**Kick-off: desk stand with shock mount for our USB microphone**

People who stream and record at a desk hear typing and bumps through the microphone. We need a microphone shock mount on its own desk stand that also moves to a boom arm. Plan for 200,000 a year.

**The microphone is fixed**
- It weighs 345 g, and its body is 54.6 mm across.
- Two opposite round-nosed pins, 2 mm thick, spring out to a radius of 29.2 mm at 2.5 N each.
- Its centre of mass is 30 mm above the pins.
- It goes in from above and comes out by hand. It must not rattle, and must stay in when hung upside down.

**Targets**
- Desk vibration from 30 Hz up must reach the microphone weakened.
- The microphone can move 3 mm in any direction before anything hard touches.
- A hand may push or pull 30 N along the microphone's axis without lasting damage.
- Tilt runs from 15 degrees forward to 180 back, so that an arm can carry the mount either way up. Setting it takes no tools and at most 0.6 N m from the fingers. It holds twice the moment of the weight it carries.
- On the desk, loaded and facing forward, it stands on a slope of 8 degrees at any tilt from upright to 45 back.
- It fits within 120 mm wide, 150 deep and 160 high, upright and without the microphone.
- Without the stand, the mount weighs at most 200 g, for light arms.
- It fits arm studs of 3/8-16 and 5/8-27, 8 to 12 mm long, with at least three turns of thread engaged.
- On the stand, it stays pointing where the user aims it.
- It must not scratch the desk.
- Elastic parts that age can be renewed with ordinary hand tools.

Use is indoors. Processes and suppliers are open.

## Design

**What the loads come to**

The microphone weighs 3.4 N. Its suspension must ring well below 30 Hz, because isolation starts only at 1.4 times the ringing frequency. I aim for 12 Hz. With about 0.39 kg of microphone and cradle, that asks for about 2.3 N/mm and gives 1.7 mm of sag.

The hand load of 30 N is nearly nine times the weight, so it sizes the cradle and the tilt joint. The other hard case is tipping at 45 degrees back, where the microphone's weight moves up and to the rear.

**A cage hung from behind**

A yoke with a pivot on each side would balance the microphone. But its crossbar lies in the microphone's path through 180 degrees of tilt, and its arms and knob add to the width. I put one pivot behind the cage instead, 67 mm from the microphone's axis and 111.8 mm above the desk. The cage then swings over the top of its support. The price is an overhang, which the clamp and the base must carry.

The cage is two rings of 100 mm outside diameter, 13.7 mm apart. A cradle floats inside them.

**Soft enough for 12 Hz, strong enough for a hand**

Four rubber posts are the simple suspension. Each would need 0.58 N/mm in shear. In the 12 mm between cradle and rings, at a shear modulus of 0.5 MPa, that is a post of only 14 mm². Its 7.5 N of hand load would shear it by 13 mm, or over 100%, about twice what bonded rubber should bear.

Elastic cord can be soft and still take a large stretch. Two 2.5 mm cords, one per ring, zigzag between the rings and eight hooks on the cradle. The upper cord pulls down and the lower one up. Each is cut to 275 mm and stretched about 30%, for a pull of 1.8 N, so that the legs stay taut. I estimate 2.3 N/mm in all.

Each cord runs in a rim groove, over cast saddles and beads. Its ends carry fold-over brass tips, too thick to pass the last beads. A worn cord is cut out, and a new one is laced in and tipped with pliers.

**A steel cradle with plastic inside**

The hooks carry the cord's pull all their life. Without the microphone, the bending at a hook's root is 2.6 N × 6.3 mm + 1.7 N × 11.4 mm = 36 N mm. On a section of 4.4 × 0.76 mm (0.42 mm³) that is 85 MPa. A plastic hook this thin would creep, so the sleeve is 304 stainless strip. It is stamped, wrapped and welded at the rear.

Steel can't cheaply hold the small grooves for the pins. Two PC-ABS liners do that, heat staked into the sleeve. Funnels press the pins in, channels lead them to a sill, and a 15 degree twist takes them into detents. Low domes bear on the body against rattle.

The liners leave two gaps round the sleeve, where pins would find no sill and only the domes' friction would hold the microphone. From an arm it could drop on someone. So once the sleeve is welded, its rear rim is folded in to a radius of 27.8 mm, 0.5 mm clear of the body. A pin that reaches out to 29.2 mm lands on this lip, and as the pins are opposite, the other can't go down the front gap either. The slots left beside the lip are 1.5 mm wide, too narrow for a 2 mm pin.

**Holding the tilt with finger torque**

Microphone and cage put about 0.32 N m on the pivot. A 30 N push at 67 mm raises that to 2.3 N m.

An M5 bolt tightened to 0.6 N m pulls about 400 N (0.6 / (0.3 × 0.005)). Bare nylon on paint, at a friction of about 0.2, would hold 1.0 N m: enough for the weight, but a push of about 10 N on the microphone would make it slip. Two hard rubber washers at about 0.5 hold 0.5 × 400 N × 6.45 mm × 2 = 2.6 N m. Six ribs on each side of the bracket's tongue key the washers, which are fitted dry.

The fork is part of a PA6-GF30 socket, whose cheeks can flex to close a gap of 10.2 mm on a stack of 10.1. The oval knob is 30 mm long, so 0.6 N m takes 20 N at each end.

**Two threads in one socket**

A brass insert moulded into the socket takes 5/8-27 studs. A bought reducer inside it takes 3/8-16, and a coin turns it out. The stand has its own 3/8-16 steel stud. A ribbed lock nut on it jams under the socket and fixes the direction.

**Ballast in the base**

At 45 degrees back, the loaded product's centre of mass lies about 32 mm behind the disc's centre and 113 mm up. The base is one zinc casting: a solid disc of 100 × 4.5 mm weighing about 210 g, an upright, and a boss cast round the stud. In aluminium the same shape would tip at 6 to 7 degrees.

The rubber pad has a tail under the neck, which moves the tipping edge from 48 to 52 mm. That gives atan(20/113) = 10 degrees; a plain round pad would give 8, with nothing in hand.

Rings and bracket go the other way, into aluminium A380. Zinc would add about 100 g and break the mount's limit.

**Processes at 200,000 a year**

- Base, rings, bracket and lock nut are die cast, with draft and cored holes. Slides form the base's slot, the ring grooves and the bracket's hub.
- Socket, knob and liners are injection moulded. The socket goes round a blind insert, so that no melt reaches the thread. The knob goes round the bolt's head.
- The stud is cold headed and rolled. Insert and collar are turned.
- Pad and washers are cut from rubber sheet with steel-rule dies.
- Bolt, nut, M2 screws, reducer, cords and cord tips are bought.

**Order of assembly**

1. Stick the pad to the base and run the lock nut down the stud.
2. Lay the liners in the sleeve and stake their lugs.
3. Screw the bracket to the upper ring, then the lower ring to posts and bracket.
4. Set the cradle in the cage, lace the cords, tip their ends and stretch the loops over the hooks.
5. Press the nut into the socket and screw in the reducer. Push the washers onto the tongue, put it in the fork, and pass the knob's bolt through collar and fork.
6. Screw the mount onto the stand and tighten the lock nut.

**Check against the brief**

- Vibration from 30 Hz: to be tested. At 12 Hz, isolation starts at 17 Hz. If the cord sticks in its holes, small movements may ring at about 17 Hz, and isolation starts at 24.
- Free movement of 3 mm: met. The hooks reach a radius of 38.1 mm and the rings open to 42, which leaves 3.9 mm even when the hooks drop between them. Along the axis, 10 mm is free.
- 30 N by hand: to be tested. I estimate about 170 MPa in the hooks, against a yield of 215.
- Tilt: met, 22 degrees forward to 202 back, where a ring meets the socket.
- Holding: met on paper, 2.6 N m against 0.64. The friction is to be tested.
- Slope of 8 degrees: met, about 23 upright and 10 at 45 back.
- Size: met, 100 × 131 × 142 mm.
- Mount of 200 g: met by estimate, about 165 g.
- Threads: met. An 8 mm stud gets more than four turns of 3/8-16 or about eight of 5/8-27.
- Direction: left to the lock nut, but not yet proven. The torque it holds when tightened by hand must be worked out and tried.
- Microphone lock, upside down and without rattle, and going in and out by hand: to be tested with real microphones.
- Desk surface: met, as only rubber touches it.
- Renewal: met for cords, washers and pad.

Some weak spots remain. Beyond about 75 degrees back, the loaded stand tips over, and it also tips if the mount is swivelled far off the disc. Both stay open. Instructions that warn of them are still to be written, and the buyer must say whether a warning is enough or the stand needs stops or a larger base.

design.py (build123d, millimetres) builds the pieces and their assembly, and ends with product, the parts list, where each made piece names the folder of its shop programs. Its other words: bodies: what moves as one, the first standing still; joins: how the copies of a body hold; joints: a tree, each at 0 in the pose drawn; after: joints that move first; holds_by: the pair that keeps a setting, or hand, or load; stops: copies that meet at the end of a range; order: each copy with the way it comes from, and how far; show: about six seconds of the product at work; set: formed after fitting; comes_out: pulls right out; slings: cloth or cord fast to two bodies; in_place: wound, tied or threaded where it sits; carries: the load of its use; yearly: how many are made in a year; spec: the ratings, loads, sizes and flows of such a product.

FILE: design.py
"""Desk stand with an elastic shock mount for a USB microphone."""
from functools import cache
from math import cos, hypot, radians, sin, tan

from build123d import *


# Threads of microphone stands and boom arms
big_d, big_pitch = 15.875, 0.941  # 5/8-27 UNS
small_d, small_pitch = 9.525, 1.588  # 3/8-16 UNC

# Base
base_d, plate_t, plate_draft, edge_r = 100, 4.5, 2, 0.5
pad_d, pad_t, pad_sunk, pad_tail_y, pad_tail_w = 96, 1, 0.5, 52, 15
arm_y, arm_w, bend_r = 67, 19.5, 12
slot_w, slot_l, slot_z = 8.5, 37.5, 36.2
boss_d, boss_z, boss_h = 23.5, 59, 10.5
base_z = pad_t - pad_sunk
boss_top = boss_z + boss_h

# Stud and lock nut
stud_l, stud_sunk, shank_d, shank_l = 14, 1.6, 12, 5.8
anchor_d, anchor_w, anchor_z = 10.5, 1.5, -5  # the groove in the shank that the zinc fills
stud_blank_d = small_d - 0.65 * small_pitch
lock_d, lock_h, lock_z, lock_flutes = 27.5, 5, 70, 80
lock_sink_d = 11  # clears the end of the stud's thread

# Socket, its insert and the reducer
socket_z = lock_z + lock_h
socket_d, barrel_h, barrel_draft, shoulder_h, shoulder_r = 23.3, 19.3, 0.8, 2.5, 4
flute_count, flute_l, flute_w, flute_depth = 48, 17.2, 0.7, 0.3
dome_r, fork_w, fork_gap, fork_draft = 11, 17.5, 10.2, 0.6
pivot_z = 111.8
pivot_h = pivot_z - socket_z
nut_boss_d, nut_boss_l, nut_floor, collar_seat, fork_floor = 13, 6.3, 2.2, 0.3, 20
lead_r, lead_drop, lead_angle = 9.9, 1, 30  # the lead-in at the fork's mouth
insert_d, insert_l = 18, 17
big_depth, big_core_d, big_core_depth = 13.5, 15, 15.5
reducer_l, reducer_sunk, coin_slot = 12, 0.3, (2, 1.5)

# Tilt clamp
bolt_d, bolt_l, bolt_af, bolt_head, bolt_hole, nut_h = 5, 30, 8, 3.5, 5.3, 4.7  # M5
collar_d, collar_l, collar_chamfer = 11, 7, 0.3
knob_back, knob_face, knob_l = (13, 30), (10.5, 27.5), 9  # the two ovals, width by height
knob_floor, knob_core_d, knob_core_depth, knob_core_at = 2, 6.4, 6.8, 9
washer_d, washer_bore, washer_t, washer_seat = 17, 8, 1, 0.7
rib_count, rib_w, rib_l, rib_h, rib_r, rib_draft = 6, 3, 1.5, 0.5, 0.5, 10  # they key a washer to the tongue
press = 0.05  # a side, on the nut in its pocket and the ribs in their notches
collar_x = fork_w / 2 - collar_seat
knob_x = collar_x + collar_l
nut_x = -fork_gap / 2 - nut_floor
nut_place = Location(Plane((nut_x, 0, pivot_h), x_dir=(0, 0, 1), z_dir=(-1, 0, 0)))

# Cage: a ring's radii are given at the face toward the other ring, then at the far face
ring_outer, ring_inner, ring_h, ring_gap, ring_edge = (50, 48.9), (42.8, 42), 6.8, 13.7, 0.3
groove_h, groove_draft = 3.7, 4
ring_land = 1.4  # a nearly upright band at the parting, for the gate
saddle_r, saddle_w, saddle_angles, pocket_angle = 46.5, 1.6, (-21, -7, 7, 21), 17.5
hole_d, hole_r, hole_angle = 4, 46, 29.5
bead_radii, bead_y, bead_z = (1, 0.75), (37.8, 43), 5.1
post_d, post_draft, post_seat, post_play = 4.5, 1, 0.5, 0.25
screw_r, bracket_screw_angle = 46, 10.5
screw_d, screw_l, screw_head_d, screw_head_h = 2, 8, 3.8, 2  # M2
screw_hole, counterbore_d, counterbore = 2.4, 4.3, 2.3
core_d, tap_depth, drill_depth = 1.6, 5, 6.2
bracket_angle, bracket_end_d, bracket_draft = 21, 6, 2
bracket_t, hub_core_d, hub_web = 2.2, 8.8, 3.5
tongue_w, hub_r, web_t = 9.5, 9.7, 2
hook_angles = (45, 135, 225, 315)
post_places = PolarLocations(screw_r, 4, hook_angles[0]).locations
bracket_places = [Rot(Z=a) * Pos(0, screw_r) for a in (-bracket_screw_angle, bracket_screw_angle)]

# Sleeve: radii and bends are on the middle of the sheet
sheet_t, sleeve_r, sleeve_h = 0.76, 29.8, 35.2
bulge_y, bulge_x, bulge_angle, bulge_radii, bulge_spread = 33.9, 11.6, 80, (3.3, 4), 32
flat_w, kink_angle, kink_r = 5, 6.5, 1.5  # a flat under each hook
window, window_r = 14, 1.5
dip_depth, dip_y, dip_r = 4.3, (-32.5, -25.4), 5
notch_w, notch_depth, notch_r, key_w, key_depth = 3.6, 3, 0.8, 5.6, 2.2
hook_w, hook_lean, hook_top, hook_knee, hook_out, hook_r = 4.4, 18.2, 29.7, 31.35, 37.7, 1.5
curl_r, curl_z, curl_tip = 1.65, 26, 0.8
lip_r, lip_rise, lip_bend, lip_start = 27.8, 1, 0.8, 57  # the rear rim, folded in above the liners to bar the pins
flat_r = (sleeve_r - flat_w / 2 * sin(radians(kink_angle))) / cos(radians(kink_angle))

# Liners, for a microphone of 54.6 mm with two round-nosed pins of 2 mm, sprung at 2.5 N out to a radius of 29.2
liner_r, liner_bore, land_r, liner_h, liner_angle = flat_r - sheet_t / 2, 28.2, 27.5, 34.4, 54
panel_w, ledge_h, ledge_z = 18, 2.5, 15
lens_w, lens_l, lens_depth = 11, 32, 0.3
channel_w, channel_depth, funnel_d, funnel_l, liner_lead = 2.2, 0.9, 4.4, 3.5, 1.8
sill_h, stop_w, stop_h = 1.5, 2, 4
twist, detent_d, detent_hole = 15, 2, 1
grip_r, grip_ball, grip_angle, grip_z = 27.2, 10, -42, -12
lug_y, lug_w, lug_h, stake_h, stake_lap = 18.1, 1.6, 2.2, 0.9, 0.7
lug_play = 0.2  # between each lug as moulded and the painted floor of its notch; staking fills it

# Cords
cord_d, cord_bend = 2.5, 2
cord_cut, cord_newtons = 275, 1.8  # its pull when laced, 30 % longer; the microphone sinks about 1.7 mm
crimp_d, crimp_l, crimp_at, cord_tail = 3, 7, 3.25, 0.8

UP = (Align.CENTER, Align.CENTER, Align.MIN)
DOWN = (Align.CENTER, Align.CENTER, Align.MAX)


def slope(degrees):
    return tan(radians(degrees))


def polar(r, degrees, z=0):
    return Vector(r * cos(radians(degrees)), r * sin(radians(degrees)), z)


def turned(*points):
    """A solid of revolution about Z from its (radius, height) outline."""
    with BuildPart(mode=Mode.PRIVATE) as body:
        with BuildSketch(Plane.XZ):
            with BuildLine():
                Polyline(*points, close=True)
            make_face()
        revolve(axis=Axis.Z)
    return body.part


def make_stud():
    """3/8-16 UNC stud, cast into the boss: the knurl on its shank holds it against twist, the groove against pull."""
    r, s, n, foot = small_d / 2, shank_d / 2, stud_blank_d / 2, -stud_sunk - shank_l
    anchor = [(s, anchor_z), (anchor_d / 2, anchor_z), (anchor_d / 2, anchor_z + anchor_w), (s, anchor_z + anchor_w)]
    return turned((0, foot), (s - 0.4, foot), (s, foot + 0.7), *anchor, (s, -stud_sunk), (n, -stud_sunk), (n, -0.3), (r, 0),
                  (r, stud_l - 1), (r - 1, stud_l), (0, stud_l))


def pad_outline(play=0):
    """A disc with a tail under the neck, which keeps the stand up when the microphone leans back."""
    with BuildSketch(mode=Mode.PRIVATE) as outline:
        Circle(pad_d / 2 + play)
        Rectangle(pad_tail_w + 2 * play, pad_tail_y + play, align=(Align.CENTER, Align.MIN))
        fillet(outline.vertices().filter_by(lambda v: v.Y > 1), 2)
    return outline.sketch


def make_base():
    """The disc is solid, as ballast."""
    r, bend_y = base_d / 2, arm_y - plate_t / 2 - bend_r
    neck_r = (bend_y**2 + (arm_w / 2) ** 2 - r**2) / (base_d - arm_w)
    bend_axis = Axis((0, bend_y, base_z + plate_t + bend_r), (1, 0, 0))
    with BuildPart() as base:
        with BuildSketch(Plane.XY.offset(base_z)):
            with BuildLine():
                blend = Vector(arm_w / 2 + neck_r, bend_y).normalized() * r
                RadiusArc(blend, (arm_w / 2, bend_y), neck_r)
                Line((arm_w / 2, bend_y), (0, bend_y))
                mirror(about=Plane.YZ)
                ThreePointArc(blend, (0, -r), (-blend.X, blend.Y))
            make_face()
        extrude(amount=plate_t)
        draft(base.faces().filter_by(GeomType.CYLINDER), Plane.XY.offset(base_z), plate_draft)
        fillet(base.faces().sort_by(Axis.Z)[-1].edges().filter_by(GeomType.CIRCLE), edge_r)
        revolve(base.faces().sort_by(Axis.Y)[-1], bend_axis, 90)
        extrude(base.faces().sort_by(Axis.Z)[-1], boss_z - bend_axis.position.Z)
        with BuildSketch(Plane.XZ.offset(plate_t / 2 - arm_y)):
            with Locations((0, slot_z)):
                SlotOverall(slot_l, slot_w, rotation=90)
        extrude(amount=-plate_t, taper=-plate_draft, mode=Mode.SUBTRACT)
        with BuildSketch(Plane.XY.offset(boss_z)):
            with Locations((0, arm_y)):
                Circle(boss_d / 2)
        extrude(amount=boss_h, taper=1)
        fillet(base.edges().group_by(Axis.Z)[-1], edge_r)
        fillet(base.faces().filter_by(Plane.XY).sort_by(Axis.Z)[-2].inner_wires()[0].edges(), edge_r)
        with Locations((0, arm_y, boss_top)):  # the stud is cast in, under a recess where the die seals on its shoulder
            Cone(shank_d / 2, shank_d / 2 + 0.3, stud_sunk, align=DOWN, mode=Mode.SUBTRACT)
            add(make_stud(), mode=Mode.SUBTRACT)
        with BuildSketch(Plane.XY.offset(base_z)):  # recess for the pad
            add(pad_outline(0.4))
        extrude(amount=pad_sunk, taper=10, mode=Mode.SUBTRACT)
    return base.part


def make_disc(d, t, hole):
    with BuildPart() as disc:
        Cylinder(d / 2, t, align=UP)
        Hole(hole / 2)
    return disc.part


def make_foot_pad():
    with BuildPart() as pad:
        add(pad_outline())
        extrude(amount=pad_t)
    return pad.part


def make_friction_washer():
    """Hard rubber, fitted dry and notched for the ribs of its seat. Tongue and washers are 0.1 mm thinner than the slack fork."""
    with BuildPart() as washer:
        with BuildSketch() as outline:
            Circle(washer_d / 2)
            with PolarLocations(washer_d / 2, rib_count):
                Rectangle(2 * rib_l, rib_w, mode=Mode.SUBTRACT)
            fillet(outline.vertices(), rib_r)
        extrude(amount=washer_t)
        Hole(washer_bore / 2)
    return washer.part


def flute(r, length, lean):
    """A vee along a tapered barrel, from radius r on z = 0 upward."""
    with BuildPart(mode=Mode.PRIVATE) as vee:
        with BuildSketch():
            Polygon((r - flute_depth, 0), (r + flute_depth, -flute_w), (r + flute_depth, flute_w), align=None)
        extrude(amount=length, dir=(slope(lean), 0, 1))
    return vee.part


def make_lock_nut(bore=small_d, mouth=lock_sink_d):
    """Tapped 3/8-16 UNC."""
    r, c, lean = lock_d / 2, 0.4, -2
    top = r + lock_h * slope(lean)
    with BuildPart() as nut:
        add(turned((bore / 2, (mouth - bore) / 2), (mouth / 2, 0), (r, 0), (top, lock_h - c), (top - c, lock_h), (bore / 2, lock_h)))
        with PolarLocations(0, lock_flutes):
            add(Pos(0.06, 0, -0.5) * flute(r, lock_h + 1, lean), mode=Mode.SUBTRACT)
    return nut.part


def insert_outline():
    r = insert_d / 2
    return [(r, 0), (r, insert_l), (0, insert_l)]


def make_insert():
    """Tapped 5/8-27 UNS for studs to 12 mm long; blind, so that no melt reaches the thread."""
    # the diamond knurl that keys it against pull and twist is drawn plain
    b, c = big_d / 2, big_core_d / 2
    return turned(*insert_outline(), (0, big_core_depth), (c, big_core_depth), (c, big_depth), (b, big_depth), (b, 0.2), (b + 0.2, 0))


def make_reducer():
    """5/8-27 UNS outside, 3/8-16 UNC right through. A coin drives it home in the insert, or turns it out for a 5/8 stud."""
    with BuildPart() as reducer:
        Cylinder(big_d / 2, reducer_l, align=UP)
        chamfer(reducer.edges().filter_by(GeomType.CIRCLE), 0.5)
        Hole(small_d / 2)
        Box(big_d + 1, *coin_slot, align=UP, mode=Mode.SUBTRACT)
    return reducer.part


def fork_cuts():
    """Bolt hole, collar seat and the hexagon pocket that the nut is pressed into"""
    with BuildPart(mode=Mode.PRIVATE) as cuts:
        with Locations((0, 0, pivot_h)):
            Cylinder(bolt_hole / 2, 2 * socket_d, rotation=(0, 90, 0))
        with BuildSketch(Plane((collar_x, 0, pivot_h), z_dir=(1, 0, 0))):
            Circle(collar_d / 2 + 0.25)
        extrude(amount=socket_d, taper=-3)
        with BuildSketch(Plane(nut_place)):
            RegularPolygon(bolt_af / 2 - press, 6, major_radius=False, rotation=90)
        extrude(amount=nut_boss_l, taper=-0.5)
    return cuts.part


def make_socket():
    r, rise = socket_d / 2, pivot_h - fork_floor
    foot = r - barrel_h * slope(barrel_draft)
    with BuildPart() as socket:
        with BuildSketch(Plane.XZ):
            with BuildLine():
                Polyline((0, pivot_h + dome_r), (0, barrel_h), (r, barrel_h), (dome_r, pivot_h))
                RadiusArc((0, pivot_h + dome_r), (dome_r, pivot_h), dome_r)
            make_face()
        revolve(axis=Axis.Z)
        with BuildSketch(Plane.XZ):
            with Locations((0, pivot_h)):
                Trapezoid(fork_w + 2 * pivot_h * slope(fork_draft), 2 * pivot_h, 90 - fork_draft)
        extrude(amount=socket_d, both=True, mode=Mode.INTERSECT)
        with BuildSketch(Plane.XZ) as barrel:
            Polygon((0, 0), (foot, 0), (r, barrel_h), (fork_w / 2, barrel_h + shoulder_h), (fork_w / 2, pivot_h), (0, pivot_h), align=None)
            fillet(barrel.vertices().group_by(Axis.Y)[2], shoulder_r)
        revolve(axis=Axis.Z)
        with BuildSketch(Plane.XZ) as slot:
            with Locations((0, pivot_h)):
                Trapezoid(fork_gap + 2 * rise * slope(fork_draft), 2 * rise, 90 + fork_draft)
            fillet(slot.vertices(), 1.5)
        extrude(amount=socket_d, both=True, mode=Mode.SUBTRACT)
        with BuildSketch(Plane.XY.offset(pivot_h - lead_drop)):
            with Locations((0, lead_r)):
                Trapezoid(fork_gap + 6 * slope(lead_angle), 3, 90 + lead_angle, align=(Align.CENTER, Align.MIN))
        revolve(axis=Axis((0, 0, pivot_h - lead_drop), (1, 0, 0)), revolution_arc=180, mode=Mode.SUBTRACT)
        with PolarLocations(0, flute_count, 180 / flute_count):
            add(flute(foot, flute_l, barrel_draft), mode=Mode.SUBTRACT)
        # a boss on the far cheek takes the nut and the bolt's tip
        with BuildSketch(Plane(nut_place)):
            Circle(nut_boss_d / 2)
        extrude(amount=nut_boss_l, taper=2)
        fillet(socket.faces().sort_by(Axis.X)[0].edges(), 1)
        add([turned((0, 0), *insert_outline()), fork_cuts()], mode=Mode.SUBTRACT)
    return socket.part


def make_collar():
    with BuildPart() as collar:
        Cylinder(collar_d / 2, collar_l, align=UP)
        chamfer(collar.edges().filter_by(GeomType.CIRCLE), collar_chamfer)
        Hole(bolt_hole / 2)
    return collar.part


def make_hexagon(height):
    with BuildPart(mode=Mode.PRIVATE) as hexagon:
        with BuildSketch():
            RegularPolygon(bolt_af / 2, 6, major_radius=False, rotation=90)
        extrude(amount=height)
    return hexagon.part


def make_bolt():
    with BuildPart() as bolt:
        add(make_hexagon(bolt_head))
        Cylinder(bolt_d / 2, bolt_l, align=DOWN)
    return bolt.part


def make_nut():
    with BuildPart() as nut:
        add(make_hexagon(nut_h))
        Hole(bolt_d / 2)
    return nut.part


def make_knob():
    """An oval thumb grip, moulded over the head of the bolt."""
    with BuildPart() as knob:
        for z, (w, h) in ((0, knob_back), (knob_l, knob_face)):
            with BuildSketch(Plane.XY.offset(z)):
                Ellipse(w / 2, h / 2)
        loft()
        fillet(knob.faces().sort_by(Axis.Z)[-1].edges(), 0.4)
        with Locations((0, knob_core_at), (0, -knob_core_at)):
            Cone(knob_core_d / 2, knob_core_d / 2 - 0.5, knob_core_depth, align=UP, mode=Mode.SUBTRACT)
        fillet(knob.edges(Select.LAST).group_by(Axis.Z)[-1], 0.8)
        with Locations((0, 0, knob_floor)):
            add(make_bolt(), mode=Mode.SUBTRACT)
    return knob.part


@cache
def groove(rear=False):
    """The cord groove toward +Y, cored out between saddles that carry the cord."""
    # at the rear it is two pockets for the crimps
    far, r = ring_outer[0] + 12, hole_d / 2 + 0.1
    hole, end = polar(hole_r, 90 - hole_angle), polar(hole_r, 90 - pocket_angle)
    half = lambda at: groove_h / 2 + (at - ring_outer[0]) * slope(groove_draft)
    with BuildPart(mode=Mode.PRIVATE) as cut:
        with BuildSketch() as plan:
            with BuildLine():
                side = polar(r, -groove_draft)
                start = end - polar(r, groove_draft) if rear else Vector(0, hole_r - r)
                corner = hole.normalized() * (hole_r - r)
                rim = Polyline(hole + side, hole + side + polar(20, 90 - groove_draft), (start.X - 1.5 * rear, far), start)
                if rear:
                    start = RadiusArc(start, end.normalized() * (hole_r - r), -r) @ 1
                RadiusArc(start, corner, hole_r - r)
                RadiusArc(corner, rim @ 0, -r)
            make_face()
            if not rear:
                for angle in saddle_angles[2:]:
                    with Locations(polar(saddle_r - saddle_w / 2, 90 - angle)):
                        Circle(saddle_w / 2, mode=Mode.SUBTRACT)
                        Trapezoid(saddle_w + 10 * slope(groove_draft), 5, 90 - groove_draft, align=(Align.CENTER, Align.MAX), mode=Mode.SUBTRACT)
                fillet(plan.vertices().filter_by(lambda v: 0 < v.X < corner.X - 1 and Vector(v).length < hole_r - r + 0.01), 0.8)
            mirror(about=Plane.YZ)
        extrude(amount=ring_h)
        add(turned(*[(at, ring_h / 2 + way * half(at)) for at, way in ((ring_inner[1], -1), (far, -1), (far, 1), (ring_inner[1], 1))]),
            mode=Mode.INTERSECT)
        flanks = cut.faces().filter_by(GeomType.CONE)
        fillet(flanks.edges().filter_by(lambda e: hypot(e.center().X, e.center().Y) < far - 2), ring_edge + 0.2)
    return cut.part


def grooves():
    return [groove(rear=True), *(Rot(Z=a) * groove() for a in (90, 180, 270))]


def beads():
    """Round bars beside the two holes of the groove toward +Y. The cord turns over them, clear of the holes' lower edges,
    and in the rear pockets the crimps bear on them"""
    x = polar(hole_r, 90 - hole_angle).X - hole_d / 2
    with BuildPart(mode=Mode.PRIVATE) as bars:
        with Locations((x, bead_y[0], bead_z), (-x, bead_y[0], bead_z)):
            Cone(*bead_radii, bead_y[1] - bead_y[0], rotation=(-90, 0, 0), align=UP)
    return bars.part


def screw_seat():
    r, c, floor = screw_hole / 2, counterbore_d / 2, ring_h - counterbore
    return turned((0, 0), (r, 0), (r + floor * slope(2), floor), (c, floor), (c + counterbore * slope(3), ring_h), (0, ring_h))


@cache
def make_ring():
    """What both rings share; z = 0 is the face toward the other ring."""
    with BuildPart(mode=Mode.PRIVATE) as ring:
        add(turned((ring_inner[0], 0), (ring_outer[0], 0), (ring_outer[0] - ring_land * slope(1), ring_land),
                   (ring_outer[1], ring_h), (ring_inner[1], ring_h)))
        fillet(ring.faces().sort_by(Axis.Z)[-1].outer_wire().edges(), ring_edge)
        add(grooves(), mode=Mode.SUBTRACT)
        with Locations(*[polar(hole_r, a + side * (45 - hole_angle)) for a in hook_angles for side in (-1, 1)]):
            add(turned((0, ring_h / 2), (hole_d / 2 - 0.2, ring_h / 2), (hole_d / 2, ring_h), (0, ring_h)), mode=Mode.SUBTRACT)
        fillet(ring.edges(Select.LAST).group_by(Axis.Z)[-1], edge_r)
        with PolarLocations(0, 4):
            add(beads())
        with Locations(*bracket_places):
            add(screw_seat(), mode=Mode.SUBTRACT)
    return ring.part


def make_upper_ring(tapped=True):
    length, r = ring_gap + post_seat, post_d / 2
    with BuildPart() as ring:
        add(make_ring())
        with Locations(*post_places):
            add(turned((0, 0), (r + 0.4, 0), (r, -0.4), (r - length * slope(post_draft), -length), (0, -length)))
            if tapped:
                s, c = screw_d / 2, core_d / 2
                hole = turned((0, 0), (s, 0), (s, tap_depth), (c, tap_depth), (c, drill_depth), (0, drill_depth + c * slope(31)))
                add(Pos(Z=-length) * hole, mode=Mode.SUBTRACT)
    return ring.part


def make_lower_ring():
    r = post_d / 2 - ring_gap * slope(post_draft) + post_play
    with BuildPart() as ring:
        add(make_ring())
        with Locations(*post_places):  # seats for the screws below and the posts above
            add(screw_seat(), mode=Mode.SUBTRACT)
            Cone(r + 0.15, r, post_seat, align=UP, mode=Mode.SUBTRACT)
    return ring.part


def tongue_cut():
    """From the middle of the tongue toward +X: bolt hole, a cored hollow and the washer's seat round it"""
    seat, web, bolt, core, rim = tongue_w / 2 - washer_seat, hub_web / 2, bolt_hole / 2, hub_core_d / 2, washer_d / 2 + 0.2
    cut = turned((0, 0), (bolt, 0), (bolt + 0.1, web), (core - 0.25, web), (core, seat), (rim, seat), (rim + 1, seat + tongue_w),
                 (0, seat + tongue_w))
    floor = cut.faces().filter_by(Plane.XY).sort_by(Axis.Z)[1]
    with BuildPart(mode=Mode.PRIVATE) as rib:  # its root is a little tight in the notch, to keep the washer on for assembly
        with BuildSketch():
            RectangleRounded(2 * rib_l, rib_w + 2 * press, rib_r)
        extrude(amount=rib_h)
        draft(rib.faces().filter_by(Axis.Z, reverse=True), Plane.XY, rib_draft)
    ribs = [Rot(Z=90 + 360 * n / rib_count) * Pos(rim, 0, seat) * rib.part for n in range(rib_count)]
    return Pos(0, arm_y) * Rot(Y=90) * (cut.fillet(0.8, floor.outer_wire().edges()) - ribs)

def make_bracket(tapped=True):
    """The rear wall of the cage, with the tongue of the tilt joint; z = 0 is the middle of the cage."""
    wall_r, hollow_y = ring_inner[0] + bracket_t / 2, ring_inner[0] + bracket_t + 1
    with BuildPart() as bracket:
        with BuildSketch():
            with Locations((0, wall_r + base_d / 2)):
                Rectangle(tongue_w, base_d)
        extrude(amount=hub_r + 1, taper=1)
        with BuildSketch(Plane.YZ):
            with Locations((arm_y - base_d / 2, 0)):
                SlotCenterToCenter(base_d, 2 * hub_r)
        extrude(amount=tongue_w, both=True, mode=Mode.INTERSECT)
        with BuildPart(mode=Mode.SUBTRACT) as hollow:  # between the two webs
            with BuildSketch(Plane.XY.offset(web_t / 2)):
                with Locations((0, (hollow_y + arm_y) / 2)):
                    RectangleRounded(tongue_w - 2 * web_t - 0.8, arm_y - hollow_y, 1)
            extrude(amount=hub_r, taper=-2.5)
            with Locations((0, arm_y)):
                Cylinder(hub_r, tongue_w, rotation=(0, 90, 0), mode=Mode.SUBTRACT)
            fillet(hollow.faces().sort_by(Axis.Z)[0].edges().filter_by(lambda e: e.center().Y < arm_y - hub_r), 0.6)
        with Locations((0, 0, ring_gap / 2)):
            Cone(ring_outer[0] + 0.2, ring_outer[0] + 0.4, ring_h, align=UP, mode=Mode.SUBTRACT)
        with BuildSketch() as wall:
            SlotArc(Edge.make_circle(wall_r, start_angle=90 - bracket_angle, end_angle=90 + bracket_angle), bracket_t)
            with Locations(*bracket_places, *[Rot(Z=a) * Pos(0, screw_r) for a in (-bracket_angle, bracket_angle)]):
                Circle(bracket_end_d / 2)
            fillet(wall.vertices().filter_by(lambda v: abs(Vector(v).length - wall_r - bracket_t / 2) < 0.01), 0.8)
        extrude(amount=ring_gap / 2, taper=bracket_draft)
        add([tongue_cut(), mirror(tongue_cut(), Plane.YZ, mode=Mode.PRIVATE)], mode=Mode.SUBTRACT)
        if tapped:
            with Locations(*[Pos(Z=ring_gap / 2) * place for place in bracket_places]):
                CounterBoreHole(core_d / 2, screw_d / 2, tap_depth)
        mirror(about=Plane.XY)
    return bracket.part


def make_screw():
    with BuildPart() as screw:
        Cylinder(screw_head_d / 2, screw_head_h, align=UP)
        Cylinder(screw_d / 2, screw_l, align=DOWN)
        with BuildSketch(Plane.XY.offset(screw_head_h)):
            RegularPolygon(0.75, 6, major_radius=False)
        extrude(amount=-1, mode=Mode.SUBTRACT)
    return screw.part

def on_hook(angle, r, across, z=0):
    """A point by its distance out along a hook's radius and across it."""
    return polar(r, angle, z) + polar(across, angle + 90)


def band_line():
    """Half the sleeve's band, from the middle of the front to the seam at the rear."""
    apex = lambda start, end: polar(sleeve_r / cos(radians(end - start) / 2), (start + end) / 2)
    front, normal = Vector(bulge_x, -bulge_y), polar(1, bulge_spread - 90)
    back = front + polar((sleeve_r - front.dot(normal)) / polar(1, bulge_angle).dot(normal), bulge_angle)
    kinks = lambda hook: [(on_hook(hook, flat_r, side * flat_w / 2), kink_r) for side in (-1, 1)]
    corners = [(front, bulge_radii[0]), (back, bulge_radii[1]), (apex(bulge_spread - 90, -45 - kink_angle), sleeve_r), *kinks(-45),
               (apex(kink_angle - 45, 45 - kink_angle), sleeve_r), *kinks(45), (apex(45 + kink_angle, 90), sleeve_r - 2.5)]
    with BuildLine(mode=Mode.PRIVATE) as line:
        FilletPolyline((0, -bulge_y), *[p for p, _ in corners], (0, sleeve_r), radius=[r for _, r in corners])
    return line.wire()


def hook_line():
    """A hook by (radius, height), from the foot of its notches to its tip."""
    with BuildLine(mode=Mode.PRIVATE) as line:
        FilletPolyline((flat_r, sleeve_h / 2 - notch_depth), (flat_r, hook_lean), (hook_knee, hook_top), (hook_out, hook_top),
                       (hook_out, curl_z), radius=hook_r)
        curl = TangentArc((hook_out, curl_z), (hook_out - 2 * curl_r, curl_z), tangent=(0, -1))
        Line(curl @ 1, curl @ 1 + (0, curl_tip))
    return line.wire()


def dip_line():
    """The front rim by (y, height)."""
    top = sleeve_h / 2
    with BuildLine(mode=Mode.PRIVATE) as line:
        FilletPolyline((-base_d / 2, top - dip_depth), (dip_y[0], top - dip_depth), (dip_y[1], top), radius=dip_r)
    return line.wire()


def lip_line():
    """The lip on the rear rim by (radius, height)."""
    foot, top = sleeve_r - 0.05, sleeve_h / 2  # the band isn't quite round, and this keeps the lip's faces off its own
    with BuildLine(mode=Mode.PRIVATE) as line:
        FilletPolyline((foot, top), (foot, top + lip_rise), (lip_r, top + lip_rise), radius=lip_bend)
    return line.wire()


def make_sleeve():
    """One steel band, welded at the rear, with eight hooks on its rims. A lip at the rear bars pins that miss the liners:
    they are opposite, so it closes the front gap too."""
    top, foot = sleeve_h / 2, sleeve_h / 2 - notch_depth
    facing = lambda a: Plane(polar(sleeve_r, a), x_dir=polar(1, a + 90), z_dir=polar(1, a))
    with BuildPart() as sleeve:
        with BuildSketch():
            trace(band_line(), sheet_t)
        extrude(amount=top)
        with BuildSketch(facing(-45), facing(45)):
            with GridLocations(hook_w + notch_w, 0, 2, 1), Locations((0, top)):
                RectangleRounded(notch_w, 2 * notch_depth, notch_r)
            with Locations((0, top)):
                Rectangle(hook_w + notch_w, 2)
        extrude(amount=3, both=True, mode=Mode.SUBTRACT)
        with BuildSketch(Plane.XZ.rotated((0, 0, -45)), Plane.XZ.rotated((0, 0, 45))):
            trace(hook_line(), sheet_t)
        extrude(amount=hook_w / 2, both=True)
        mirror(about=Plane.XY)
        with BuildSketch(Plane.YZ):  # the dip in the front rim
            with BuildLine():
                add(dip_line())
                Polyline((dip_y[1], top), (-base_d / 2, top), (-base_d / 2, top - dip_depth))
            make_face()
        extrude(amount=sleeve_r, mode=Mode.SUBTRACT)
        with BuildSketch(facing(0)):  # the notch that keys a liner
            with Locations((0, top)):
                RectangleRounded(key_w, 2 * key_depth, 0.5)
        extrude(amount=3, both=True, mode=Mode.SUBTRACT)
        mirror(about=Plane.YZ)
        with BuildSketch(Plane.XZ.offset(bulge_y)):
            RectangleRounded(window, window, window_r)
        extrude(amount=sheet_t, both=True, mode=Mode.SUBTRACT)
        with BuildSketch(Plane.XZ.rotated((0, 0, lip_start))):
            trace(lip_line(), sheet_t)
        revolve(axis=Axis.Z, revolution_arc=180 - 2 * lip_start)
    return sleeve.part


def shell(inner, outer):
    """A part of a tube about +X, as wide as a liner."""
    with BuildPart(mode=Mode.PRIVATE) as part:
        with BuildSketch(Plane.XZ.rotated((0, 0, -liner_angle))):
            with Locations(((inner + outer) / 2, 0)):
                Rectangle(outer - inner, liner_h)
        revolve(axis=Axis.Z, revolution_arc=2 * liner_angle)
    return part.part


def patch(sketch, inner, outer):
    """What a sketch, seen along X, covers of that shell."""
    return extrude(Plane.YZ * sketch, base_d / 2, mode=Mode.PRIVATE) & shell(inner, outer)


def make_liner(staked=True):
    """Takes the microphone's sprung pin: down the channel onto the sill, along the cross groove and into the conical detent,
    out of which 0.4 N m lifts it; a stop bars the other way. Four lugs are staked over the sleeve."""
    top, out, floor = liner_h / 2, sleeve_r + sheet_t / 2, land_r + channel_depth
    detent, lug_z = polar(floor, twist), sleeve_h / 2 - notch_depth + lug_h / 2
    with BuildSketch() as lands:
        Rectangle(panel_w, liner_h)
        with Locations((0, ledge_z)):
            Rectangle(base_d, ledge_h)
    with BuildSketch() as sill:
        with Locations((0, -(channel_w + sill_h) / 2)):
            Rectangle(panel_w, sill_h)
        with Locations((-channel_w / 2, -channel_w / 2)):
            Rectangle(stop_w, stop_h, align=(Align.MAX, Align.MIN))
    with BuildSketch() as lens:
        with BuildLine():
            for side in (-1, 1):
                ThreePointArc((0, -lens_l / 2), (side * lens_w / 2, 0), (0, lens_l / 2))
        make_face()
    with BuildSketch() as channel:
        Rectangle(channel_w, liner_h)
        SlotCenterPoint((detent.Y / 2, 0), (detent.Y - 0.05, 0), channel_w)
    with BuildSketch() as key:
        with Locations((0, sleeve_h / 2 - key_depth + 0.1)):
            Rectangle(key_w - 0.6, key_depth, align=(Align.CENTER, Align.MIN))
    play = 0 if staked else lug_play
    with BuildSketch() as lugs:
        with GridLocations(2 * lug_y, 2 * lug_z + play, 2, 2):
            Rectangle(lug_w, lug_h - play)
    with BuildSketch() as heads:
        with GridLocations(2 * lug_y, 2 * lug_z - stake_lap, 2, 2):
            Rectangle(lug_w + stake_lap, lug_h + stake_lap)
    with BuildPart() as liner:
        add(shell(liner_bore, liner_r))
        add(patch(lands.sketch, land_r, liner_bore))
        add(patch(key.sketch, liner_r, out))
        add(patch(lens.sketch - sill.sketch, land_r - 1, land_r + lens_depth), mode=Mode.SUBTRACT)
        add(patch(channel.sketch - sill.sketch, land_r - 1, land_r + channel_depth), mode=Mode.SUBTRACT)
        add(turned((0, top - liner_lead), (land_r - 0.05, top - liner_lead), (liner_bore - 0.1, top), (0, top)), mode=Mode.SUBTRACT)
        with Locations((land_r, 0, top)):  # the funnel presses the pin back as it enters
            Cone(channel_depth - 0.2, funnel_d / 2, funnel_l, align=DOWN, mode=Mode.SUBTRACT)
        with Locations(Plane(detent, z_dir=detent).offset(-0.05)):
            Cone(detent_d / 2 + 0.05, detent_d / 2 - 0.6, 0.65, align=UP, mode=Mode.SUBTRACT)
        with BuildSketch(Plane.YZ):
            with Locations((polar(floor + 0.5, twist).Y, 0)):
                Circle(detent_hole / 2)
        extrude(amount=base_d / 2, mode=Mode.SUBTRACT)
        # the two liners' domes spring the sleeve 0.2 mm oval and grip the microphone with 8 N, so that it doesn't rock
        dome = Pos(polar(grip_r + grip_ball, grip_angle, grip_z)) * Solid.make_sphere(grip_ball)
        add(dome & shell(grip_r - 1, liner_bore + 0.2))
        if staked:
            add(patch(lugs.sketch, liner_r, out))
            add(patch(heads.sketch, out, out + stake_h))
        else:
            add(patch(lugs.sketch, liner_r, out + stake_h * heads.sketch.area / lugs.sketch.area))
    return liner.part


def cord_end(side):
    """From the last hole, z runs along the cord in its rear pocket."""
    hole, end = (polar(r, 90 + side * a, ring_h / 2) for r, a in ((hole_r, hole_angle), (hole_r + 0.5, pocket_angle)))
    return Plane(hole, z_dir=end - hole)


def make_cord():
    """Laced through a ring from one rear pocket to the other, in that ring's coordinates."""
    peak = curl_z - ring_gap / 2 - (curl_r - sheet_t / 2 - cord_d / 2)
    run, mid, spread, straight = saddle_r + cord_d / 2, ring_h / 2, 45 - hole_angle, saddle_angles[-1]
    mouth, corners = ring_h - 0.3, []
    for hook in (135, 225, 315, 405):
        if corners:
            corners += [(polar(hole_r, hook - 90 + spread, mid), cord_bend), (on_hook(hook - 45 - straight, run, -2, mid), 3),
                        (polar(run / cos(radians(straight)), hook - 45, mid), run),
                        (on_hook(hook - 45 + straight, run, 2, mid), 3), (polar(hole_r, hook - spread, mid), cord_bend)]
        corners += [(polar(hole_r, hook - spread, mouth), cord_bend),
                    *[(on_hook(hook, hook_out - curl_r, side * (hook_w / 2 + 1), peak), cord_bend) for side in (-1, 1)],
                    (polar(hole_r, hook + spread, mouth), cord_bend)]
    corners = [(cord_end(1).origin, cord_bend), *corners, (cord_end(-1).origin, cord_bend)]
    start, end = (cord_end(side).offset(crimp_at + crimp_l + cord_tail) for side in (1, -1))
    with BuildPart() as cord:
        with BuildLine() as path:
            FilletPolyline(start.origin, *[p for p, _ in corners], end.origin, radius=[r for _, r in corners])
        with BuildSketch(start):
            Circle(cord_d / 2)
        sweep(path=path.wire())
    return cord.part


def make_crimp():
    """Too thick to pass the bead and too long to turn up into the hole."""
    return make_disc(crimp_d, crimp_l, cord_d)


if __name__ == "__main__":
    cage = Pos(0, 0, pivot_z)
    upper, lower = cage * Pos(Z=ring_gap / 2), cage * Rot(Y=180) * Pos(Z=ring_gap / 2)
    on_pivot = lambda x, way=1: Location(Plane((x, arm_y, pivot_z), x_dir=(0, 1, 0), z_dir=(way, 0, 0)))
    seat = Pos(Z=ring_h - counterbore)
    cord_ends = [Location(cord_end(side).offset(crimp_at)) for side in (1, -1)]
    screw, cord, crimp, liner, washer = make_screw(), make_cord(), make_crimp(), make_liner(), make_friction_washer()
    assembly = Compound(children=[
        Location() * make_base(),  # Base-1
        Location() * make_foot_pad(),  # Foot pad-1
        Pos(0, arm_y, boss_top) * make_stud(),  # Stud-1
        Pos(0, arm_y, lock_z) * make_lock_nut(),  # Lock nut-1
        Pos(0, arm_y, socket_z) * make_insert(),  # Insert-1
        Pos(0, arm_y, socket_z + reducer_sunk) * make_reducer(),  # Reducer-1
        Pos(0, arm_y, socket_z) * make_socket(),  # Socket-1
        *[on_pivot(way * (tongue_w / 2 - washer_seat), way) * washer for way in (1, -1)],  # Friction washer
        Pos(0, arm_y, socket_z) * nut_place * make_nut(),  # Nut-1
        on_pivot(collar_x) * make_collar(),  # Collar-1
        on_pivot(knob_x + knob_floor) * make_bolt(),  # Bolt-1
        on_pivot(knob_x) * make_knob(),  # Knob-1
        cage * make_bracket(),  # Bracket-1
        upper * make_upper_ring(),  # Upper ring-1
        lower * make_lower_ring(),  # Lower ring-1
        *[ring * place * seat * screw for ring in (upper, lower) for place in bracket_places],  # Cage screw
        *[lower * place * seat * screw for place in post_places],  # Cage screw
        cage * make_sleeve(),  # Sleeve-1
        *[cage * Rot(Z=a) * liner for a in (0, 180)],  # Liner
        *[ring * cord for ring in (upper, lower)],  # Cord
        *[ring * end * crimp for ring in (upper, lower) for end in cord_ends],  # Crimp
    ])

black, pivot, tilt_range = "#262626 paint", [0, arm_y, pivot_z], [-22.2, 202.2]
copies = lambda name, count: [f"{name}-{n + 1}" for n in range(count)]
thread = lambda d, pitch, start, end, male=False: {"male": male, "d": d, "pitch": pitch, "from": [0, 0, start], "to": [0, 0, end]}
product = {
    "name": "Microphone shock mount on a desk stand",
    "yearly": 200000,
    "pieces": {
        "Base": {"folder": "base", "material": "zinc", "finish": black},  # Zamak 5
        "Foot pad": {"folder": "foot_pad", "material": "rubber NR", "finish": "black rubber"},
        "Stud": {"folder": "stud", "material": "cold-heading steel C10C", "finish": "zinc steel",
                 "threads": [thread(small_d, small_pitch, 0, stud_l, male=True)]},
        "Lock nut": {"folder": "lock_nut", "material": "zinc", "finish": black, "threads": [thread(small_d, small_pitch, 0, lock_h)]},
        "Insert": {"folder": "insert", "material": "brass C360", "finish": "brass", "threads": [thread(big_d, big_pitch, 0, big_depth)]},
        "Reducer": {"bought": "slotted microphone thread adapter, 5/8-27 male to 3/8-16 female", "material": "aluminium 6061-T6",
                    "finish": "aluminium", "grams": 4,
                    "threads": [thread(big_d, big_pitch, 0, reducer_l, male=True), thread(small_d, small_pitch, 0, reducer_l)]},
        "Socket": {"folder": "socket", "material": "PA6-GF30", "finish": "black plastic"},
        "Friction washer": {"folder": "friction_washer", "material": "rubber NBR", "finish": "black rubber"},
        "Nut": {"bought": "ISO4032 M5"},
        "Collar": {"folder": "collar", "material": "aluminium 6061-T6", "finish": "polished aluminium"},
        "Bolt": {"bought": "ISO4017 M5x30"},
        "Knob": {"folder": "knob", "material": "PA6-GF30", "finish": "black plastic"},
        "Bracket": {"folder": "bracket", "material": "aluminium A380", "finish": black},
        "Upper ring": {"folder": "upper_ring", "material": "aluminium A380", "finish": black},
        "Lower ring": {"folder": "lower_ring", "material": "aluminium A380", "finish": black},
        "Cage screw": {"bought": "ISO4762 M2x8", "finish": "blackened steel"},
        "Sleeve": {"folder": "sleeve", "material": "stainless steel 304", "finish": black},
        "Liner": {"folder": "liner", "material": "PC-ABS", "finish": "black plastic", "set": True},
        "Cord": {"bought": f"braided elastic cord {cord_d} x {cord_cut}, {cord_newtons} N at 30 % stretch",
                 "material": "rubber NR", "finish": "black rubber", "grams": 1.2},  # rubber threads in a polyester braid
        # an open U with barbs, drawn as it is once folded round the cord
        "Crimp": {"bought": f"barbed fold-over cord tip {crimp_d} x {crimp_l} for {cord_d} mm cord", "material": "brass C260",
                  "finish": "brass", "grams": 0.15},
    },
    "bodies": {
        "stand": ["Base-1", "Foot pad-1", "Stud-1"],
        "lock nut": ["Lock nut-1"],
        "head": ["Socket-1", "Insert-1", "Reducer-1", "Nut-1", "Collar-1"],
        "knob": ["Knob-1", "Bolt-1"],
        "cage": ["Bracket-1", "Upper ring-1", "Lower ring-1", *copies("Friction washer", 2), *copies("Cage screw", 8),
                 *copies("Cord", 2), *copies("Crimp", 4)],
        "cradle": ["Sleeve-1", *copies("Liner", 2)],
    },
    "joins": [
        ["Foot pad-1", "Base-1", "glue"],
        ["Nut-1", "Socket-1", "press"],
        ["Base-1", "Stud-1", "overmould"], ["Socket-1", "Insert-1", "overmould"], ["Knob-1", "Bolt-1", "overmould"],
        *[[liner, "Sleeve-1", "stake"] for liner in copies("Liner", 2)],
        *[[crimp, f"Cord-{n // 2 + 1}", "crimp"] for n, crimp in enumerate(copies("Crimp", 4))],
        # each cord is laced through its ring, and its crimps bear on the beads of the last two holes
        ["Cord-1", "Upper ring-1", "linked"], ["Cord-2", "Lower ring-1", "linked"],
    ],
    "joints": [
        # with the mount off, the lock nut also runs up and off the stud
        {"name": "lock", "type": "screw", "on": "stand", "moves": "lock nut", "at": [0, arm_y, lock_z], "axis": [0, 0, 1],
         "pitch": small_pitch, "range": [-360 * (lock_z - boss_top) / small_pitch, 0]},
        # the lock nut sets the cage over the disc; for a boom arm, the mount is unscrewed with the stand in the other hand
        {"name": "swivel", "type": "screw", "on": "stand", "moves": "head", "at": [0, arm_y, socket_z], "axis": [0, 0, 1],
         "pitch": small_pitch, "range": [0, 6 * 360], "comes_out": True, "after": {"lock": -90},
         "holds_by": ["Lock nut-1", "Insert-1"]},
        # the knob draws both cheeks of the fork onto the washers; they give about 0.1 mm each, but are drawn rigid
        {"name": "clamp", "type": "screw", "on": "head", "moves": "knob", "at": pivot, "axis": [1, 0, 0],
         "pitch": 0.8, "range": [0, 7 * 360], "comes_out": True},
        # with a microphone, the desk stand bears a slope of 10 degrees to 45 back and stands to 75; the rest is for boom arms
        {"name": "tilt", "type": "hinge", "on": "head", "moves": "cage", "at": pivot, "axis": [-1, 0, 0],
         "range": tilt_range, "after": {"clamp": 90}, "holds_by": ["Friction washer-1", "Socket-1"]},
        # the cradle has no guide and no stop: the two cords pull against each other, centre it and let it give in every
        # direction; the range is what a hand that pushes the microphone in or out makes of it
        {"name": "float", "type": "slide", "on": "cage", "moves": "cradle", "at": [0, 0, pivot_z], "axis": [0, 0, 1], "range": [-10, 10],
         "holds_by": "load"},
    ],
    "stops": [{"joint": "tilt", "at": end, "between": [ring, "Socket-1"]}
              for end, ring in zip(tilt_range, ("Lower ring-1", "Upper ring-1"))],
    "slings": [[cord, "cage", "cradle"] for cord in copies("Cord", 2)],
    "order": [  # base, knob and socket are not slid on but cast or moulded round their inserts
        {"group": "stand", "steps": [{"put": ["Stud-1"]}, {"put": ["Base-1"], "from": [0, 0, -1], "travel": 15}]},
        {"put": ["@stand"]},
        {"put": ["Foot pad-1"], "from": [0, 0, -1], "travel": 10},
        {"put": ["Lock nut-1"], "from": [0, 0, 1], "travel": 20},
        {"group": "cradle", "steps": [
            {"put": ["Sleeve-1"]},
            {"put": ["Liner-1"], "path": [[-6, 0, 0], [0, 0, 60]]},
            {"put": ["Liner-2"], "path": [[6, 0, 0], [0, 0, 60]]}]},
        {"group": "knob", "steps": [{"put": ["Bolt-1"]}, {"put": ["Knob-1"], "from": [1, 0, 0], "travel": 20}]},
        {"group": "socket", "steps": [
            {"put": ["Insert-1"]},
            {"put": ["Socket-1"], "from": [0, 0, 1], "travel": 20},
            {"put": ["Nut-1"], "from": [-1, 0, 0], "travel": 10},
            {"put": ["Reducer-1"], "from": [0, 0, -1], "travel": 15}]},
        {"group": "mount", "steps": [
            {"put": ["Upper ring-1"]},
            {"put": ["Bracket-1"], "from": [0, 0, -1], "travel": 30},
            {"put": copies("Cage screw", 2), "from": [0, 0, 1], "travel": 20},
            {"put": ["Lower ring-1"], "from": [0, 0, -1], "travel": 20},
            {"put": copies("Cage screw", 8)[2:], "from": [0, 0, -1], "travel": 20},
            {"put": ["@cradle"], "from": [0, 0, 1], "travel": 60},
            {"put": ["Cord-1"], "in_place": "threaded"},
            {"put": ["Cord-2"], "in_place": "threaded"},
            # each end is drawn out of its pocket and tipped in the open, then laid back; the loops go over the hooks last
            {"put": copies("Crimp", 4), "from": [0, 1, 0], "travel": 15},
            {"put": ["Friction washer-1"], "from": [1, 0, 0], "travel": 10},
            {"put": ["Friction washer-2"], "from": [-1, 0, 0], "travel": 10},
            {"put": ["@socket"], "from": [0, 0, -1], "travel": 30},
            {"put": ["Collar-1"], "from": [1, 0, 0], "travel": 10},
            {"put": ["@knob"], "from": [1, 0, 0], "travel": 35}]},
        {"put": ["@mount"], "from": [0, 0, 1], "travel": 20},
    ],
    "show": [
        {"move": {"float": -7}, "seconds": 0.3}, {"move": {"float": 4}, "seconds": 0.3}, {"move": {"float": 0}, "seconds": 0.3},
        {"move": {"clamp": 180}, "seconds": 0.7}, {"move": {"tilt": -20}, "seconds": 0.7}, {"move": {"tilt": 45}, "seconds": 1.3},
        {"move": {"tilt": 25}, "seconds": 0.8},
        {"move": {"clamp": 0}, "seconds": 0.7},
        {"move": {"float": -7}, "seconds": 0.3}, {"move": {"float": 4}, "seconds": 0.3}, {"move": {"float": 0}, "seconds": 0.3},
    ],
    "carries": [{"on": copies("Liner", 2), "newtons": 3.4}],  # a microphone of 345 g
    "spec": {"size": [100, 131, 142], "grams": 471, "mates": [["Insert-1", "5/8-27"], ["Reducer-1", "3/8-16"], ["Stud-1", "3/8-16"]],
             "loads": [{"joint": "clamp", "newton_metres": 0.6}]},
}
